**Background**

Injection moulders clear each shot with a take-out robot, whose tooling must seize the sprue and drop it in the scrap bin. Moulders and robot builders order small air grippers with two pivoting jaws for this from a catalogue. Their tooling has four kinds of mounting, so we need four body types.

**Goals**

- Hold sprues of 3 to 9 mm, at up to 100 °C, with a payload of 0.1 kg.
- At least 0.61 N m at each jaw on 6 bar.
- At least 17 mm open at the tips; at least 22 mm reach beyond the body.
- Close within 0.1 s; open unaided when the air is vented.
- Five million cycles.
- Worn parts changed in the plant with hand tools.
- A middle-priced product.

**Constraints**

- Filtered air at 6 to 8 bar, through one 4 mm tube with an M5 fitting, from a 3/2 valve on the robot.
- Mountings:
  - Short plate: two M4 screws 16 mm apart, and an M5 screw on the centre line 24.5 mm ahead of them. Air from the rear.
  - Long plate: two M4 screws 12 mm apart, and an M5 screw 31.5 mm ahead. Air from the side or rear; the side fitting has a round 8 mm body.
  - Round clamp: 10 mm bore, 10 mm deep. Air from the face or rear.
  - Bracket: 4 mm thick, with one M10 x 1 nut. Air from the face or rear.
- No more than 17 mm thick, 38 mm wide with the jaws anywhere in their travel, 90 mm long and 70 g each, without fittings.
- No paint, which could flake on to mouldings.
- 1,500 of each type a year. The maker is a small robot-tooling shop with its own machine shop. It can afford only small, simple moulds, and assembles by hand at a bench.

**Design reasoning**

**What the jaws must deliver**

A sprue usually sits about 25 mm ahead of the pivots. There, 0.61 N m gives 0.61 / 0.025 = 24 N a jaw. Taking pad friction as 0.5, two jaws resist a pull of about 24 N, or 16 N where a 9 mm sprue makes the pads lean, against 1 N of payload weight. The rest is for the robot's jerks and a sprue that sticks, both still to be measured. Strength is set by 8 bar, not 6.

One tube and a 3/2 valve mean that air can drive only one way. Air closes the jaws and a spring opens them. The price is that a loss of air drops the sprue. It may be at 100 °C, so the instructions must require a guard on the robot that keeps people out from under the sprue's whole path. The buyer has yet to confirm it.

**Two pistons across the body**

Each jaw turns on a pin of its own, so what remains open is how the air drives it.

One piston along the body is the obvious drive. In 17 mm of thickness, with 1.5 mm walls, it could be 14 mm across and give 92 N at 6 bar. But it needs a wedge or links to turn its push sideways, and a sealed end cap just where the shank and rear port belong.

Instead, a bore runs from flank to flank with two pistons back to back. Air enters between them, and each pushes a jaw's tail outward. The outer ends stay open, so there are no caps or rod seals.

The jaws are not geared together. They grip an off-centre sprue where it is, but do not centre it.

**Why the bore is 12 mm**

The bore's axis is 16.5 mm behind the pivots, which leaves 5 mm of metal between the bore and the central screw hole. The piston's effective arm falls from 18.2 mm with the jaws open to 15.3 mm with the pads together, so the shut end decides.

- A 12 mm piston gives 0.6 x 113 = 68 N at 6 bar. Allowing 5 N for seal drag, 63 x 15.3 = 964 N mm. The spring takes about 29 N x 7.2 mm = 209, leaving about 755 N mm before friction at the pivot, nose and skirt. I allow 100 for that.
- A 10 mm piston gives 47 N. The same sum leaves under 450 N mm, which fails.

A 12 mm bore with 1.5 mm walls sets the body's thickness at 15 mm.

**Jaws and their stops**

Each jaw is 8 mm thick and runs in a slot of 8.15 mm. It is a lever with the finger ahead of the pivot and the tail behind. The pivots are 20.5 mm apart. Open, each pad stands 14.5° off the centre line, which puts the tips 19.7 mm apart. The tips meet after 15.7° of swing.

The slot runs round a wedge-shaped core, which also carries the central screw hole. Open, a land on each jaw lies on the core's flank, so the pair stands centred. If one jaw is held open, the other's heel lands on the core's front at 17°. The seal groove then still lies 0.58 mm inside the unbroken bore.

The tail's inner face tapers by 7°, so it is nearly square to the piston at mid-stroke. At 8 bar the piston gives 90 N. At the tail's thin part, 90 x 5.3 mm over 8 x 3.1² / 6 gives about 37 MPa. That is an amplitude of 19, against a fatigue strength of about 97 for 6061-T6.

**Pistons, seals and the push on the tail**

The pistons are acetal, which slides well in a greased aluminium bore. The nose is a dome of 12 mm radius. At 8 bar its peak contact stress on the tail is about 104 MPa by Hertz, just under my estimate of 107 for first yield. A 6 mm radius would raise it 1.6 times. So thin a margin isn't proof: the sum must be redone for warm acetal under repeated load, and the dome flattened if it fails.

Each piston carries a 9 x 1.5 mm nitrile O-ring. Its gland is (12 - 9.35) / 2 = 1.325 mm deep, so the squeeze is about 10% once the ring has stretched. The ring must be 60 Shore A, because a harder one may drag more than the spring can overcome.

**The opening spring**

One spring lies in pockets in both jaws, 6.4 mm ahead of the pivots and under the nose. It is 0.9 mm music wire, 6.1 mm outside, with 21 active coils, 37 mm free and 28 mm fitted. At 2.26 N/mm it gives 9 x 2.26 = 20 N open. That is 20 x 6.4 / 18.2 = 7 N at each piston, against an estimated 3 to 5 N of seal drag.

As the jaws close, the pockets tilt and the spring bows to the rear, where the core's point limits it. I estimate that bowing raises the peak shear to about 810 MPa. The fatigue margin is then only a few per cent, and may vanish with a loose pivot and one jaw held open. This is the weakest point of the design. A longer spring pushes harder but bows further. Before release the spring needs a wire of higher fatigue strength, such as valve-spring wire to EN 10270-2.

**Pads that pull in**

Silicone stands the heat and grips well. Glue would make pad changes a workshop job, so each pad has three studs with 3.6 mm heads, pulled through 2.8 mm holes in the jaw. Shallow ribs face the sprue. On a 9 mm sprue at 25 mm each pad leans about 8.9°, which pushes the sprue outward with 0.16 of the grip. Friction must hold that.

**One front, four rears**

All four bodies share the slot, bore and pivots.

- The short block has one rear port.
- The long block is 13 mm longer and has a rear and a flank port. The flank port's seat is sunk 4.5 mm to take the round fitting.
- The shank bodies add 13 mm of 10 h9 shank or M10 x 1 thread, with a port in the end and one in the face. They keep the short block's screw holes.

A 2 mm drilling feeds the middle of the bore. One closure sweeps 2 x 4.54 x 113 = 1,030 mm³. In 0.045 s that is about 7 m/s through the drilling, so it need not be larger. The tube and fitting belong to the robot.

**Making them in a machine shop**

At 1,500 of each type, bodies are milled from flat 6061-T6 bar, with the shanks turned first. The 12,000 jaws a year come near the point where die casting pays, but casting alloys anodise poorly and paint is barred. So the jaws are milled too, with 5.5 mm inside radii at the tail and heel that a 10 mm cutter can follow. Bodies and jaws are anodised black.

The pistons are turned, which leaves no mould parting line across the seal groove. The pads are transfer moulded in a small two-part tool. The moulding sprues stay on the stud heads as pull leads. The springs are coiled from wire, with closed and ground ends.

Bought parts are the O-rings, ISO 8748 3 x 15 coiled pins in stainless steel, and ISO 4026 M5 x 5 screws that plug the spare ports.

**Assembly and repair**

1. Seal the plug flush into the spare port, if there is one.
2. Grease the left piston with its seal and push it in from its flank.
3. Pull the pads into the jaws and cut off the leads.
4. Slide the left jaw into the slot, its tail over the piston, and press in its pin with the cheeks supported.
5. Push in the right piston, set the greased spring in the left jaw's pocket, then fit the right jaw and its pin in the same way.
6. Leak test at 8 bar, cycle, and measure opening and force.

A coiled pin can be driven out with a punch and used again, so seals and springs can be changed in the plant.

**Check against the brief**

- Sprues of 3 to 9 mm: met for travel; grip on the leaning pads to be tested.
- 100 °C: met at the silicone pads, which stand about 200 °C; how warm the acetal pistons run is to be tested, as their 0.1 mm clearance falls to about 0.02 mm at 100 °C.
- Payload 0.1 kg: met, 1 N against about 16 N, with the body fixed to its tooling.
- 0.61 N m at 6 bar: not shown. The 0.65 or so at the shut end rests on guessed friction, to be measured on a sample; if it falls short, the bore must grow.
- Opening 17 mm: met, 19.7 mm.
- Reach 22 mm: met, 24.6 mm shut and 25.8 mm open.
- Closing in 0.1 s: about 0.05 s at an assumed 100 mm/s; the time to fill the tube is to be added, and the whole to be tested.
- Opening unaided: 7 N at each piston against an estimated 3 to 5 N; not shown until seal drag is tested.
- Five million cycles: to be tested, the spring above all, once its wire is changed.
- Hand-tool repair: met.
- Middle price: not costed; parts and labour to be priced before release.
- Air supply and four mountings: met, with M5 ports, screws 24.5 and 31.5 mm apart lengthwise, and 13 mm shanks.
- Thickness 17 mm: met, 15 mm.
- Width 38 mm: met, 33.7 mm with the pads together and under 34.5 mm anywhere.
- Length 90 mm: met, 80.3 mm at most.
- Mass 70 g: met. The four total about 205 g, and the long one is about 60 g.
- No paint: met.
- Volume and small moulds: met; only the pad needs a mould.

design.py (build123d, millimetres) builds the pieces and their assembly, and ends with product, the parts list, where each made piece names the folder of its shop programs. Its other words: bodies: what moves as one, the first standing still; joins: how the copies of a body hold; joints: a tree, each at 0 in the pose drawn; stops: copies that meet at the end of a range; followers: pushed along until they touch; springs: their two ends; order: each copy with the way it comes from, and how far; show: about six seconds of the product at work; part_of: the larger machine; yearly: how many are made in a year; spec: the ratings, loads, sizes and flows of such a product; drives: what moves each axis; tools: tool points with their payload.

FILE: design.py
"""Four mini pneumatic sprue grippers: short block, plain shank, threaded shank and long block.

In each, air drives two pistons apart in a cross bore. They push the jaws' tails outward, so the
padded tips close. A spring between the jaws opens them against stops on the body and sends the pistons home.
A body's origin lies midway between its pivots: x across, y to the rear, z through the thickness.
"""

from math import cos, degrees, pi, radians, sin, sqrt, tan

from build123d import *


# Bodies
BODY_W = 28.5
BODY_T = 15
NOSE = 11  # pivots to the front face
SHORT_REAR = 30.5  # pivots to the rear face
LONG_REAR = 43.5
EDGE = 0.3  # edge break
HOLE_EDGE = 0.15
PIVOT_PITCH = 20.5
PIN_HOLE_D = 3  # H12, for an ISO 8748 coiled pin
CENTRE_HOLE_D = 6  # passes an M5 mounting screw
CENTRE_HOLE_Y = 2.5
MOUNT_D = 4.3  # passes an M4 mounting screw
SHORT_MOUNT_PITCH = 16
SHORT_MOUNT_Y = SHORT_REAR - 3.5
SHORT_MOUNT_EDGE = 0.35  # the short block's holes are countersunk deeper than the others'
LONG_MOUNT_PITCH = 12
LONG_MOUNT_Y = LONG_REAR - 9.5
BORE_D = 12  # H7 from flank to flank, so that it guides a piston's whole skirt over the whole stroke
BORE_Y = 16.5
MOUTH_D = 12.6  # lead-in for the seal at the flank
BORE_LEAD_ANGLE = 60
LEAD_D = 10  # a relief keeps the seal off the slot's edges on its way in, and ends in a cone at the slot's floor
LEAD_SHIFT = 1.8  # toward the slot
LEAD_DEPTH = 3.65  # leaves 0.5 of unbroken bore beyond the seal at full stroke
SLOT_W = 8.15
CORE_FRONT = 1.9  # pivots to the point of the slot's floor in the nose
CORE_RAKE = 25
CORE_HALF_W = 6.8  # to the slot's floor in the flank, at the pivots
CORE_FLARE = 15
CORE_R = 2.5

# Shanks: 10 h9 for a tooling clamp, or M10 x 1 (ISO 261) for lock nuts
SHANK_D = 10
SHANK_L = 13
SHANK_CHAMFER = 0.4
SHANK_PITCH = 1
THREAD_DEPTH = 0.54  # basic profile; the finishing insert rounds the root a little deeper
THREAD_ROOT = SHANK_PITCH / 4
THREAD_ANGLE = 60
THREAD_CHAMFER = 0.7
RELIEF_D = 8.6
RELIEF_L = 2

# Air ports: M5 x 0.8 (ISO 261) for a tube fitting
PORT_D = 5
PORT_PITCH = 0.8
PORT_CORE_D = PORT_D - PORT_PITCH
PORT_THREAD = 5
PLUGGED_THREAD = 6.5  # in a rear port that takes the plug
TAP_ROOM = 1.5  # core hole beyond the thread
PORT_SEAT_D = 8.2
PORT_SEAT_DEPTH = 0.3  # less than a fitting's gasket, so that a hexagon of any size clears the body
FACE_PORT_Y = SHORT_REAR - 5
FACE_PORT_DEPTH = 8.7  # crosses the air drilling
FLANK_PORT_Y = LONG_REAR - 15.5
FLANK_SEAT_DEPTH = 4.5  # sinks a push-in fitting with a round body of 8 and a hexagon socket
AIRWAY_D = 2

# Jaw: origin on its pivot, x outward, the pad's seat along y
JAW_T = 8
JAW_OPEN = 14.5  # of the pad's seat to the centre line
JAW_SWING = 17  # until the heel lands on the body's core
JAW_HOLE_D = 3.2  # H7, runs on the pin where it has sprung open between the cheeks
JAW_SEAT = 7.3  # pivot to the pad's seat
JAW_TIP = 35.7
TIP_W = 2.7
TIP_R = 1
JAW_BACK = 6.2  # pivot to the back of the tail
SHOULDER_Y = 3
SHOULDER_R = 8
TAIL_Y = 18.3  # centre of the tail's round end
TAIL_R = 1.2
TAIL_TAPER = 7  # square to the piston at half stroke
TAIL_ROOT_Y = 10.5
ROOT_R = 5.5  # of the tail and the heel; one 10 mm cutter roughs and finishes the outline
STOP_Y = (5, 9)  # the land that lies on the core's flank when the jaw is open
BOSS_R = 3  # pivot to the heel's root
STUD_HOLE_D = 2.8
STUD_LEAD_R = 2  # a ball-shaped lead-in in the seat, wider than a stud's head
STUD_LEAD_RISE = 0.6  # of the ball's centre over the seat
STUD_BORE_D = 4.2
POCKET_D = 6.4  # guides a third of the spring
FLARE_D = 6  # opens the pocket's mouth toward the tip, where the spring bows
FLARE_START = 2  # from the pocket's floor
FLARE_LEAN = 10

# Pad
PAD_L = 25.5
PAD_W = JAW_T - 2 * EDGE  # its rear end swings in between the cheeks
PAD_T = 2.2
PAD_R = 0.5
PAD_RIM = 0.6  # plain border beside the ribs
RIB_PITCH = 1.5
RIB_H = 0.3
RIB_CREST = 0.5
RIB_GAP = 0.4
STUDS = 3
STUD_PITCH = 10
STUD_NECK = 2.5  # the wall that a stud passes
STUD_STRETCH = 0.3  # its neck is moulded so much shorter, to pull the pad tight
STUD_HEAD_D = 3.6
STUD_SHOULDER = 30  # slope under the head, so that it strips from the mould
STUD_R = 0.4
STUD_L = 4.6
PULL_D = 1.8  # a lead on each head, by which it is pulled through the jaw; cut off after fitting
PULL_L = 15

# Pivot pin, ISO 8748 3 x 15: it springs into the drilled cheeks, and can be driven out and in again
PIN_D = 3.1  # before fitting
PIN_BORE_D = 1.4
PIN_END_D = 2.9
PIN_LEAD = 0.7

# Piston and its O-ring, which is soft nitrile of 60 Shore A for low drag
PISTON_D = BORE_D - 0.1
PISTON_GAP = 0.25  # centre line to its back when it is home, so that the jaw's stop is met first
PISTON_SKIRT = 7.4
PISTON_BOSS_D = 5  # keeps the inlet open
PISTON_BOSS_L = 0.3
PISTON_NOSE_D = 6
PISTON_NOSE_R = 12  # a shallow dome, so that the acetal bears the thrust without flattening
GROOVE_D = 9.35  # 10% squeeze after stretch and 16% at most
GROOVE_W = 2
GROOVE_Z = 2.5
SEAL_CORD = 1.5

# Opening spring, music wire EN 10270-1 DH: it opens the jaws and sends the pistons home.
# As the jaws close it bows to the rear, where the pockets and the point of the body's core guide it.
SPRING_Y = -6.4
SPRING_D = 6.1
SPRING_WIRE = 0.9
SPRING_COILS = 21
SPRING_FITTED = 28
SPRING_FREE = 37

# Port plug, ISO 4026 M5 x 5: it lies flush in the spare rear port, sealed and locked with anaerobic thread sealant
PLUG_L = 5
PLUG_POINT = 0.6
PLUG_KEY = 2.5
PLUG_SOCKET = 2

# Ratings
WORKING_BAR = 6
HIGHEST_BAR = 8
PISTON_SPEED = 100  # mm/s
JAW_TORQUE = 610  # N mm that each jaw gives at least, at the working pressure
PAYLOAD_KG = 0.1

LAYOUT = {
    "short": (-41.4, -0.5, 2),
    "plain": (0.2, 0.8, 0.3),
    "threaded": (37.4, 4.7, 1.2),
    "long": (73.8, 3.5, 4.3),
}

# Worked out from the sizes above
PIVOT_X = PIVOT_PITCH / 2
SHANK_END = SHORT_REAR + SHANK_L
PAD_Y = PAD_L / 2 - JAW_TIP
RAKE_SLOPE, FLARE_SLOPE = tan(radians(CORE_RAKE)), tan(radians(CORE_FLARE))
TAIL_END = Vector(JAW_BACK - TAIL_R, TAIL_Y)
POCKET_FLOOR = Vector(SPRING_FITTED / 2 - PIVOT_X, SPRING_Y).rotate(Axis.Z, -JAW_OPEN)
POCKET = Plane(POCKET_FLOOR, z_dir=Vector(-1, 0).rotate(Axis.Z, -JAW_OPEN))
STUD_LEADS = [Vector(-JAW_SEAT - STUD_LEAD_RISE, PAD_Y + (k - (STUDS - 1) / 2) * STUD_PITCH) for k in range(STUDS)]
ON_BASE = (Align.CENTER, Align.CENTER, Align.MIN)


def core_flank(y):
    """The point of the slot's floor in the right flank, so far behind the pivots."""
    return Vector(CORE_HALF_W + y * FLARE_SLOPE, y)


def piston_reach(swing):
    """From the centre line to the piston's nose, where it touches a tail that has swung so far."""
    end = TAIL_END.rotate(Axis.Z, JAW_OPEN - swing)
    lean = radians(JAW_OPEN - swing - TAIL_TAPER)
    return PIVOT_X + end.X + (end.Y - BORE_Y) * tan(lean) - (TAIL_R + PISTON_NOSE_R) / cos(lean) + PISTON_NOSE_R


CORE_CORNER = core_flank((CORE_HALF_W * RAKE_SLOPE - CORE_FRONT) / (1 - RAKE_SLOPE * FLARE_SLOPE))  # where its front meets its flank
PISTON_L = round(piston_reach(0) - PISTON_GAP, 2)
PISTON_STROKE = round(piston_reach(JAW_SWING) - piston_reach(0), 2)
JAW_SHUT = JAW_OPEN + degrees((PIVOT_X - JAW_SEAT - PAD_T) / (JAW_TIP - PAD_R))  # the pads' tips meet
PISTON_SHUT = round(piston_reach(JAW_SHUT) - piston_reach(0), 2)
PISTON_FRONT = PISTON_BOSS_L + PISTON_SKIRT
DOME_RIM = PISTON_L - PISTON_NOSE_R + sqrt(PISTON_NOSE_R**2 - PISTON_NOSE_D**2 / 4)

# The ports' seats, z pointing out of the metal
SHORT_PORT = Plane((0, SHORT_REAR, 0), z_dir=(0, 1, 0))
SHANK_PORT = Plane((0, SHANK_END, 0), z_dir=(0, 1, 0))
LONG_PORT = Plane((0, LONG_REAR, 0), z_dir=(0, 1, 0))
FACE_PORT = Plane((0, FACE_PORT_Y, BODY_T / 2 - PORT_SEAT_DEPTH), z_dir=(0, 0, 1))
FLANK_PORT = Plane((FLANK_SEAT_DEPTH - BODY_W / 2, FLANK_PORT_Y, 0), z_dir=(-1, 0, 0))


def cylinder_block(rear, mount_pitch, mount_y, mount_edge=HOLE_EDGE):
    """What all four bodies share: the block with its jaw slot, cross bore, pin and mounting holes."""
    with BuildPart() as block:
        with BuildSketch():
            with Locations((0, -NOSE)):
                Rectangle(BODY_W, NOSE + rear, align=(Align.CENTER, Align.MIN))
        extrude(amount=BODY_T / 2, both=True)
        chamfer(block.edges().filter_by(Plane.XY), EDGE)

        # The jaw slot runs round a wedge-shaped core, which stops each jaw both ways, and out into the bore
        with BuildSketch() as slot:
            with Locations((0, -NOSE)):
                Rectangle(BODY_W, NOSE + BORE_Y, align=(Align.CENTER, Align.MIN))
            right = [(p.X, p.Y) for p in (CORE_CORNER, core_flank(BORE_Y))]
            Polygon((0, -CORE_FRONT), *right, *[(-x, y) for x, y in reversed(right)], align=None, mode=Mode.SUBTRACT)
            fillet(slot.vertices().filter_by_position(Axis.Y, -NOSE / 2, BORE_Y / 2), CORE_R)
        extrude(amount=SLOT_W / 2, both=True, mode=Mode.SUBTRACT)

        for side in (1, -1):
            with Locations(Plane((side * BODY_W / 2, BORE_Y, 0), z_dir=(side, 0, 0))):
                CounterSinkHole(BORE_D / 2, MOUTH_D / 2, counter_sink_angle=BORE_LEAD_ANGLE)
            with Locations(Plane((side * (BODY_W / 2 - LEAD_DEPTH), BORE_Y - LEAD_SHIFT, 0), z_dir=(-side, 0, 0))):
                Cylinder(LEAD_D / 2, LEAD_DEPTH, align=(Align.CENTER, Align.CENTER, Align.MAX), mode=Mode.SUBTRACT)
                Cone(LEAD_D / 2, 0, LEAD_D / 2 / tan(radians(BORE_LEAD_ANGLE / 2)), align=ON_BASE, mode=Mode.SUBTRACT)
            with Locations(Rot(0, 90 - 90 * side, 0) * Pos(0, 0, BODY_T / 2)):
                with GridLocations(PIVOT_PITCH, 0, 2, 1):
                    CounterSinkHole(PIN_HOLE_D / 2, PIN_HOLE_D / 2 + HOLE_EDGE, counter_sink_angle=90)
                with Locations((-mount_pitch / 2, mount_y), (mount_pitch / 2, mount_y)):
                    CounterSinkHole(MOUNT_D / 2, MOUNT_D / 2 + mount_edge, counter_sink_angle=90)
                with Locations((0, CENTRE_HOLE_Y)):
                    CounterSinkHole(CENTRE_HOLE_D / 2, CENTRE_HOLE_D / 2 + EDGE, counter_sink_angle=90)
    return block.part


def air_port(seat, thread=PORT_THREAD, depth=None, airway=0, sunk=0):
    """The hollow of an M5 port: counterbore with a broken rim, thread, flat-bottomed core hole and the drilling beyond."""
    with BuildPart() as port:
        with BuildSketch(seat):
            Circle(PORT_D / 2)
        extrude(amount=-thread)
        with BuildSketch(seat):
            Circle(PORT_CORE_D / 2)
        extrude(amount=-(depth or thread + TAP_ROOM))
        if airway:
            with BuildSketch(seat):
                Circle(AIRWAY_D / 2)
            extrude(amount=-airway)
        if sunk:
            with Locations(seat):
                Cylinder(PORT_SEAT_D / 2, sunk, align=ON_BASE)
            with Locations(seat.offset(sunk - HOLE_EDGE)):
                Cone(PORT_SEAT_D / 2, PORT_SEAT_D / 2 + HOLE_EDGE, HOLE_EDGE, align=ON_BASE)
    return port.part


def make_short_body():
    with BuildPart() as body:
        add(cylinder_block(SHORT_REAR, SHORT_MOUNT_PITCH, SHORT_MOUNT_Y, SHORT_MOUNT_EDGE))
        add(air_port(SHORT_PORT, airway=SHORT_REAR - BORE_Y), mode=Mode.SUBTRACT)
    return body.part


def make_long_body():
    with BuildPart() as body:
        add(cylinder_block(LONG_REAR, LONG_MOUNT_PITCH, LONG_MOUNT_Y))
        add(air_port(LONG_PORT, PLUGGED_THREAD, airway=LONG_REAR - BORE_Y), mode=Mode.SUBTRACT)
        add(air_port(FLANK_PORT, airway=-FLANK_PORT.origin.X, sunk=FLANK_SEAT_DEPTH), mode=Mode.SUBTRACT)
    return body.part


def shank_body(end_chamfer):
    """The short block with a round shank, a port in its end and another in the face."""
    with BuildPart() as body:
        add(cylinder_block(SHORT_REAR, SHORT_MOUNT_PITCH, SHORT_MOUNT_Y))
        with BuildSketch(SHORT_PORT):
            Circle(SHANK_D / 2)
        extrude(amount=SHANK_L)
        chamfer(body.edges().sort_by(Axis.Y)[-1], end_chamfer)
        add(air_port(SHANK_PORT, PLUGGED_THREAD, airway=SHANK_END - BORE_Y), mode=Mode.SUBTRACT)
        add(air_port(FACE_PORT, depth=FACE_PORT_DEPTH, sunk=PORT_SEAT_DEPTH), mode=Mode.SUBTRACT)
    return body.part


def make_plain_shank_body():
    return shank_body(SHANK_CHAMFER)


def make_threaded_shank_body():
    with BuildPart() as body:
        add(shank_body(THREAD_CHAMFER))
        with BuildSketch(SHORT_PORT):
            Circle(SHANK_D / 2)
            Circle(RELIEF_D / 2, mode=Mode.SUBTRACT)
        extrude(amount=RELIEF_L, mode=Mode.SUBTRACT)

        # The thread lies bare, so its helix is drawn: one turn of the groove, repeated from the relief to the end
        crest = THREAD_ROOT + 2 * THREAD_DEPTH * tan(radians(THREAD_ANGLE / 2))
        root_r, over = SHANK_D / 2 - THREAD_DEPTH, (SHANK_PITCH - crest) / 2
        mouth = crest + 2 * over * tan(radians(THREAD_ANGLE / 2))
        with BuildPart(mode=Mode.PRIVATE) as groove:
            with BuildLine() as turn:
                Helix(SHANK_PITCH, SHANK_PITCH, root_r)
            with BuildSketch(Plane.XZ):
                Polygon((root_r, THREAD_ROOT / 2), (root_r, -THREAD_ROOT / 2), (SHANK_D / 2 + over, -mouth / 2), (SHANK_D / 2 + over, mouth / 2), align=None)
            sweep(path=turn.line, is_frenet=True)
        for k in range(round(SHANK_L / SHANK_PITCH)):
            with Locations(Pos(0, SHORT_REAR + RELIEF_L / 2 + k * SHANK_PITCH) * Rot(-90, 0, 0)):
                add(groove.part, mode=Mode.SUBTRACT)
    return body.part


def jaw_outline():
    """Finger, shoulder, tail, stop land and heel."""
    pivot = Vector(PIVOT_X, 0)
    tip = Vector(TIP_W - JAW_SEAT, -JAW_TIP)
    shoulder = Vector(JAW_BACK, SHOULDER_Y)
    tail = TAIL_END + Vector(-TAIL_R, 0).rotate(Axis.Z, -TAIL_TAPER)
    tail_root = Vector(tail.X - (tail.Y - TAIL_ROOT_Y) * tan(radians(TAIL_TAPER)), TAIL_ROOT_Y)
    # Open, the land lies on the core's flank; at the end of the swing, the heel lies on the core's front
    land = [(core_flank(y) - pivot).rotate(Axis.Z, -JAW_OPEN) for y in reversed(STOP_Y)]
    heel_angle = CORE_RAKE + JAW_SWING - JAW_OPEN
    heel_offset = PIVOT_X * sin(radians(CORE_RAKE)) - CORE_FRONT * cos(radians(CORE_RAKE))
    heel_root = Vector(-sqrt(BOSS_R**2 - heel_offset**2), heel_offset).rotate(Axis.Z, heel_angle)
    heel = Vector(-JAW_SEAT, heel_root.Y - (JAW_SEAT + heel_root.X) * tan(radians(heel_angle)))
    with BuildSketch() as outline:
        with BuildLine():
            Polyline(tail, tail_root, *land, heel_root, heel, (-JAW_SEAT, -JAW_TIP), tip, shoulder, (JAW_BACK, TAIL_Y))
            TangentArc((JAW_BACK, TAIL_Y), tail, tangent=(0, 1))
        make_face()
        for corner, radius in ((tip, TIP_R), (shoulder, SHOULDER_R), (tail_root, ROOT_R), (heel_root, ROOT_R)):
            fillet(outline.vertices().sort_by_distance(corner)[0], radius)
    return outline.sketch


def make_jaw():
    with BuildPart() as jaw:
        extrude(jaw_outline(), amount=JAW_T / 2, both=True)
        chamfer(jaw.edges().filter_by(Plane.XY), EDGE)  # leads it in between the cheeks
        with Locations(Plane.XY.offset(JAW_T / 2), Plane.YX.offset(JAW_T / 2)):
            CounterSinkHole(JAW_HOLE_D / 2, JAW_HOLE_D / 2 + EDGE, counter_sink_angle=90)

        # The pad's studs are pulled through dished holes into counterbores in the outer flank
        with Locations(Plane((JAW_BACK, PAD_Y, 0), x_dir=(0, 1, 0), z_dir=(1, 0, 0))):
            with GridLocations(STUD_PITCH, 0, STUDS, 1):
                CounterBoreHole(STUD_HOLE_D / 2, STUD_BORE_D / 2, JAW_BACK + JAW_SEAT - STUD_NECK)
        with Locations(*STUD_LEADS):
            Sphere(STUD_LEAD_R, rotation=(0, 90, 0), mode=Mode.SUBTRACT)

        # The two spring pockets are in line when the jaws are open; their flared mouths clear the bowed spring
        with BuildSketch(POCKET):
            Circle(POCKET_D / 2)
        extrude(amount=SPRING_FITTED / 2, mode=Mode.SUBTRACT)
        with BuildSketch(POCKET.offset(FLARE_START)):
            Circle(FLARE_D / 2)
        extrude(amount=SPRING_FITTED / 2, dir=POCKET.z_dir.rotate(Axis.Z, FLARE_LEAN), mode=Mode.SUBTRACT)
    return jaw.part


def make_pad():
    """As fitted, with its leads cut off. Its back lies on z = 0, the studs point up and the ribs down."""
    neck_r, head_r = STUD_HOLE_D / 2, STUD_HEAD_D / 2
    neck = (neck_r, STUD_NECK - STUD_STRETCH)
    barb = (head_r, neck[1] + (head_r - neck_r) * tan(radians(STUD_SHOULDER)))
    dome = (head_r, STUD_L - sqrt(head_r**2 - PULL_D**2 / 4))
    with BuildPart() as pad:
        with BuildSketch(Plane.YZ) as strip:
            Rectangle(PAD_L, PAD_T, align=(Align.CENTER, Align.MAX))
            fillet(strip.vertices().group_by(Axis.Y)[0], PAD_R)
        extrude(amount=PAD_W / 2, both=True)
        with BuildSketch(Plane.YZ):
            mouth = (RIB_PITCH - RIB_CREST) / 2
            with Locations((0, -PAD_T)), GridLocations(RIB_PITCH, 0, round(PAD_L / RIB_PITCH) - 1, 1):
                Polygon((-mouth, 0), (mouth, 0), (RIB_GAP / 2, RIB_H), (-RIB_GAP / 2, RIB_H), align=None)
        extrude(amount=PAD_W / 2 - PAD_RIM, both=True, mode=Mode.SUBTRACT)
        with BuildPart(mode=Mode.PRIVATE) as stud:
            with BuildSketch(Plane.XZ) as section:
                with BuildLine():
                    Polyline((PULL_D / 2, STUD_L), (0, STUD_L), (0, 0), (neck_r + STUD_R, 0))
                    TangentArc((neck_r + STUD_R, 0), (neck_r, STUD_R), tangent=(-1, 0))
                    Polyline((neck_r, STUD_R), neck, barb, dome)
                    TangentArc(dome, (PULL_D / 2, STUD_L), tangent=(0, 1))
                make_face()
                fillet([section.vertices().sort_by_distance(corner)[0] for corner in (neck, barb)], STUD_R)
            revolve()
        with GridLocations(0, STUD_PITCH, 1, STUDS):
            add(stud.part)
    return pad.part


def make_pivot_pin():
    r, end_r, half = PIN_D / 2, PIN_END_D / 2, BODY_T / 2
    with BuildPart() as pin:
        with BuildSketch(Plane.XZ):
            Polygon((0, -half), (end_r, -half), (r, PIN_LEAD - half), (r, half - PIN_LEAD), (end_r, half), (0, half), align=None)
        revolve()
        Hole(PIN_BORE_D / 2)
    return pin.part


def make_piston():
    """The boss on its back stands on z = 0, the domed nose points up."""
    with BuildPart() as piston:
        with BuildSketch(Plane.XY.offset(PISTON_BOSS_L)):
            Circle(PISTON_D / 2)
        extrude(amount=PISTON_SKIRT)
        chamfer(piston.edges().filter_by(GeomType.CIRCLE), EDGE)
        Cylinder(PISTON_BOSS_D / 2, PISTON_BOSS_L, align=ON_BASE)
        with BuildSketch(Plane.XZ):
            with BuildLine():
                Polyline((0, PISTON_L), (0, PISTON_FRONT), (PISTON_NOSE_D / 2, PISTON_FRONT), (PISTON_NOSE_D / 2, DOME_RIM))
                TangentArc((0, PISTON_L), (PISTON_NOSE_D / 2, DOME_RIM), tangent=(1, 0))
            make_face()
        revolve()
        with BuildSketch(Plane.XY.offset(GROOVE_Z)):
            Circle(BORE_D / 2)
            Circle(GROOVE_D / 2, mode=Mode.SUBTRACT)
        extrude(amount=GROOVE_W / 2, both=True, mode=Mode.SUBTRACT)
    return piston.part


def make_spring():
    with BuildPart() as spring:
        Cylinder(SPRING_D / 2, SPRING_FITTED, align=ON_BASE)
        Hole(SPRING_D / 2 - SPRING_WIRE)
    return spring.part


def make_piston_seal():
    """At its catalogue size, before the groove stretches and the bore squeezes it."""
    with BuildPart() as ring:
        Torus((BORE_D - SEAL_CORD) / 2, SEAL_CORD / 2)
    return ring.part


def make_port_plug():
    """Its top face lies on z = 0, the flat point is down."""
    with BuildPart() as plug:
        with BuildSketch():
            Circle(PORT_D / 2)
        extrude(amount=-PLUG_L)
        chamfer(plug.edges().sort_by(Axis.Z)[0], PLUG_POINT)
        with BuildSketch():
            RegularPolygon(PLUG_KEY / 2, 6, major_radius=False)
        extrude(amount=-PLUG_SOCKET, mode=Mode.SUBTRACT)
    return plug.part


# Places. A gripper's left half is its right half turned over about the centre line.
GRIPPER = {name: Pos(x, y, BODY_T / 2) * Rot(0, 0, turn) for name, (x, y, turn) in LAYOUT.items()}
SIDES = {"left": Rot(0, 180, 0), "right": Rot(0, 0, 0)}
HALVES = [place * side for place in GRIPPER.values() for side in SIDES.values()]
JAW_AT = Pos(PIVOT_X, 0) * Rot(0, 0, JAW_OPEN)
PAD_AT = JAW_AT * Pos(-JAW_SEAT, PAD_Y) * Rot(0, 90, 0)
PISTON_AT = Pos(PISTON_GAP, BORE_Y) * Rot(0, 90, 0)
SPRING_AT = Pos(-SPRING_FITTED / 2, SPRING_Y) * Rot(0, 90, 0)
BODY = {"short": "Short body-1", "plain": "Plain shank body-1", "threaded": "Threaded shank body-1", "long": "Long body-1"}
INLET = {"short": SHORT_PORT, "plain": FACE_PORT, "threaded": FACE_PORT, "long": FLANK_PORT}
SPARE = {"plain": SHANK_PORT, "threaded": SHANK_PORT, "long": LONG_PORT}

if __name__ == "__main__":
    jaw, pad, pin, piston, spring = make_jaw(), make_pad(), make_pivot_pin(), make_piston(), make_spring()
    piston_seal, plug = make_piston_seal(), make_port_plug()
    assembly = Compound(children=[
        GRIPPER["short"] * make_short_body(),  # Short body-1
        GRIPPER["plain"] * make_plain_shank_body(),  # Plain shank body-1
        GRIPPER["threaded"] * make_threaded_shank_body(),  # Threaded shank body-1
        GRIPPER["long"] * make_long_body(),  # Long body-1
        *[half * JAW_AT * jaw for half in HALVES],  # Jaw
        *[half * PAD_AT * pad for half in HALVES],  # Pad
        *[place * Pos(x, 0) * pin for place in GRIPPER.values() for x in (-PIVOT_X, PIVOT_X)],  # Pivot pin
        *[half * PISTON_AT * piston for half in HALVES],  # Piston
        *[half * PISTON_AT * Pos(0, 0, GROOVE_Z) * piston_seal for half in HALVES],  # Piston seal
        *[place * SPRING_AT * spring for place in GRIPPER.values()],  # Spring
        *[GRIPPER[name] * port.location * plug for name, port in SPARE.items()],  # Port plug
    ])


def point(place, x=0, y=0, z=0):
    """A point given in a place, in the product's frame."""
    return list((place * Pos(x, y, z)).position)


def way(place, x=0, y=0, z=0):
    """A direction or move given in a place, in the product's frame."""
    return list((place * Pos(x, y, z)).position - place.position)


def thrust(bar):
    """Newtons on one piston."""
    return round(bar / 10 * pi * BORE_D**2 / 4)


def stroke(names, travel, seconds):
    return {"move": {f"{name} {side} piston": travel for name in names for side in SIDES}, "seconds": seconds}


bodies = {"frame": list(BODY.values())}
joins, joints, stops, followers, drives, springs, tools, order = [], [], [], [], [], [], [], []
for g, (name, place) in enumerate(GRIPPER.items()):
    body, coil = BODY[name], f"Spring-{g + 1}"
    number = {"left": 2 * g + 1, "right": 2 * g + 2}
    steps = [{"put": [body]}]
    if name in SPARE:
        # The plug is wetted with anaerobic thread sealant and driven until it is flush
        steps.append({"put": [f"Port plug-{g}"], "from": way(place, y=1), "travel": 15})
    for side, n in number.items():
        half, lever, ram = place * SIDES[side], f"{name} {side} jaw", f"{name} {side} piston"
        bodies[lever] = [f"Jaw-{n}", f"Pad-{n}"]
        bodies[ram] = [f"Piston-{n}", f"Piston seal-{n}"]
        joins += [[f"Pivot pin-{n}", body, "press"], [f"Pad-{n}", f"Jaw-{n}", "snap"]]
        joints += [
            {"name": ram, "type": "slide", "on": "frame", "moves": ram, "at": point(half, GROOVE_Z, BORE_Y), "axis": way(half, x=1), "range": [0, PISTON_STROKE]},
            {"name": lever, "type": "hinge", "on": "frame", "moves": lever, "at": point(half, PIVOT_X), "axis": way(half, z=-1), "range": [0, JAW_SWING]},
        ]
        followers.append({"joint": lever, "between": [f"Jaw-{n}", f"Piston-{n}"], "toward": -1})
        # The body stops each jaw at both ends, so the open jaws stand centred. The tails leave the pistons at home, just short of each other
        stops += [
            {"joint": lever, "at": 0, "between": [f"Jaw-{n}", body]},
            {"joint": lever, "at": JAW_SWING, "between": [f"Jaw-{n}", body]},
        ]
        drives.append({"joint": ram, "by": [body, f"Piston-{n}"], "rated": thrust(WORKING_BAR), "peak": thrust(HIGHEST_BAR), "speed": PISTON_SPEED})
        # Seal, bore, piston nose, spring, spring pocket and pivot hole are greased as they go in.
        # A pad is wetted and pulled on by its leads until the heads spring out; the leads are then cut off.
        # A flat punch presses each pin until it lands on the body's face, with the lower cheek supported.
        steps += [
            {"group": ram, "steps": [{"put": [f"Piston-{n}"]}, {"put": [f"Piston seal-{n}"], "from": way(half, x=-1), "travel": 6}]},
            {"put": [f"@{ram}"], "from": way(half, x=1), "travel": 15},
            {"group": lever, "steps": [{"put": [f"Jaw-{n}"]}, {"put": [f"Pad-{n}"], "from": way(half * JAW_AT, x=-1), "travel": 8}]},
        ]
        if side == "right":
            steps.append({"put": [coil], "from": way(half, x=1), "travel": 25})
        steps += [
            {"put": [f"@{lever}"], "from": way(half, x=1), "travel": 15},
            {"put": [f"Pivot pin-{n}"], "from": [0, 0, 1], "travel": 20},
        ]
    order += [{"group": f"{name} gripper", "steps": steps}, {"put": [f"@{name} gripper"], "from": [0, 0, 1], "travel": 20}]
    springs.append({"copy": coil, "from": [f"{name} left jaw", point(place * SPRING_AT)], "to": [f"{name} right jaw", point(place * SPRING_AT, z=SPRING_FITTED)]})
    tools.append({"on": f"Pad-{number['right']}", "at": point(place * PAD_AT, z=-PAD_T), "payload_kg": PAYLOAD_KG})

product = {
    "name": "Mini pneumatic sprue grippers, four body types",
    "yearly": 1500,
    "part_of": "injection moulding take-out robot",
    "pieces": {
        "Short body": {"folder": "short_body", "material": "aluminium 6061-T6", "finish": "black anodised"},
        "Plain shank body": {"folder": "plain_shank_body", "material": "aluminium 6061-T6", "finish": "black anodised"},
        "Threaded shank body": {"folder": "threaded_shank_body", "material": "aluminium 6061-T6", "finish": "black anodised"},
        "Long body": {"folder": "long_body", "material": "aluminium 6061-T6", "finish": "black anodised"},
        "Jaw": {"folder": "jaw", "material": "aluminium 6061-T6", "finish": "black anodised"},
        "Pad": {"folder": "pad", "material": "silicone", "finish": "#e6d21e rubber"},
        "Pivot pin": {"bought": "coiled spring pin ISO 8748 3 x 15", "material": "stainless steel 420", "finish": "stainless steel"},
        "Piston": {"folder": "piston", "material": "acetal (POM)", "finish": "black plastic"},
        "Spring": {"folder": "spring", "material": "spring steel", "finish": "blackened steel"},  # phosphated and oiled
        "Piston seal": {"bought": "ORING 9x1.5", "material": "rubber NBR 60 Shore A"},
        "Port plug": {"bought": "ISO4026 M5x5", "finish": "blackened steel"},  # set with anaerobic thread sealant
    },
    "bodies": bodies,
    "joins": joins,
    "joints": joints,
    "stops": stops,
    "followers": followers,
    "springs": springs,
    # Supply: air at 6 to 8 bar from a 3/2 valve on the robot, into each body's open M5 port. There are no electrics.
    "drives": drives,  # pressure times area, before seal drag and spring
    "tools": tools,
    "order": order,
    "show": [
        *[stroke([name], PISTON_SHUT, 0.7) for name in GRIPPER],
        stroke(GRIPPER, PISTON_SHUT, 0.6),
        stroke(GRIPPER, 0, 1),
        stroke(GRIPPER, PISTON_SHUT, 0.4),
        stroke(GRIPPER, PISTON_SHUT, 0.8),
        stroke(GRIPPER, 0, 0.4),
    ],
    "spec": {
        "grams": 205,
        "mates": [[body, "M5"] for body in BODY.values()] + [[BODY["threaded"], "M10x1"]],
        "loads": [{"in": body, "bar": HIGHEST_BAR} for body in BODY.values()]
        + [{"joint": f"{name} {side} jaw", "newton_metres": thrust(HIGHEST_BAR) * BORE_Y / 1000} for name in GRIPPER for side in SIDES],
        "work": [
            {"drive": f"{name} {side} piston", "by": "fluid", "out": f"{name} {side} jaw", "travel": JAW_SWING, "newtons": JAW_TORQUE, "rated": thrust(WORKING_BAR)}
            for name in GRIPPER for side in SIDES
        ],
        # Air fills and vents by the same port; "out" is the chamber between the pistons
        "flows": [
            {"of": "air", "bar": HIGHEST_BAR, "in": point(place * INLET[name].location, z=-1), "out": point(place, y=BORE_Y + BORE_D / 3)}
            for name, place in GRIPPER.items()
        ],
    },
}
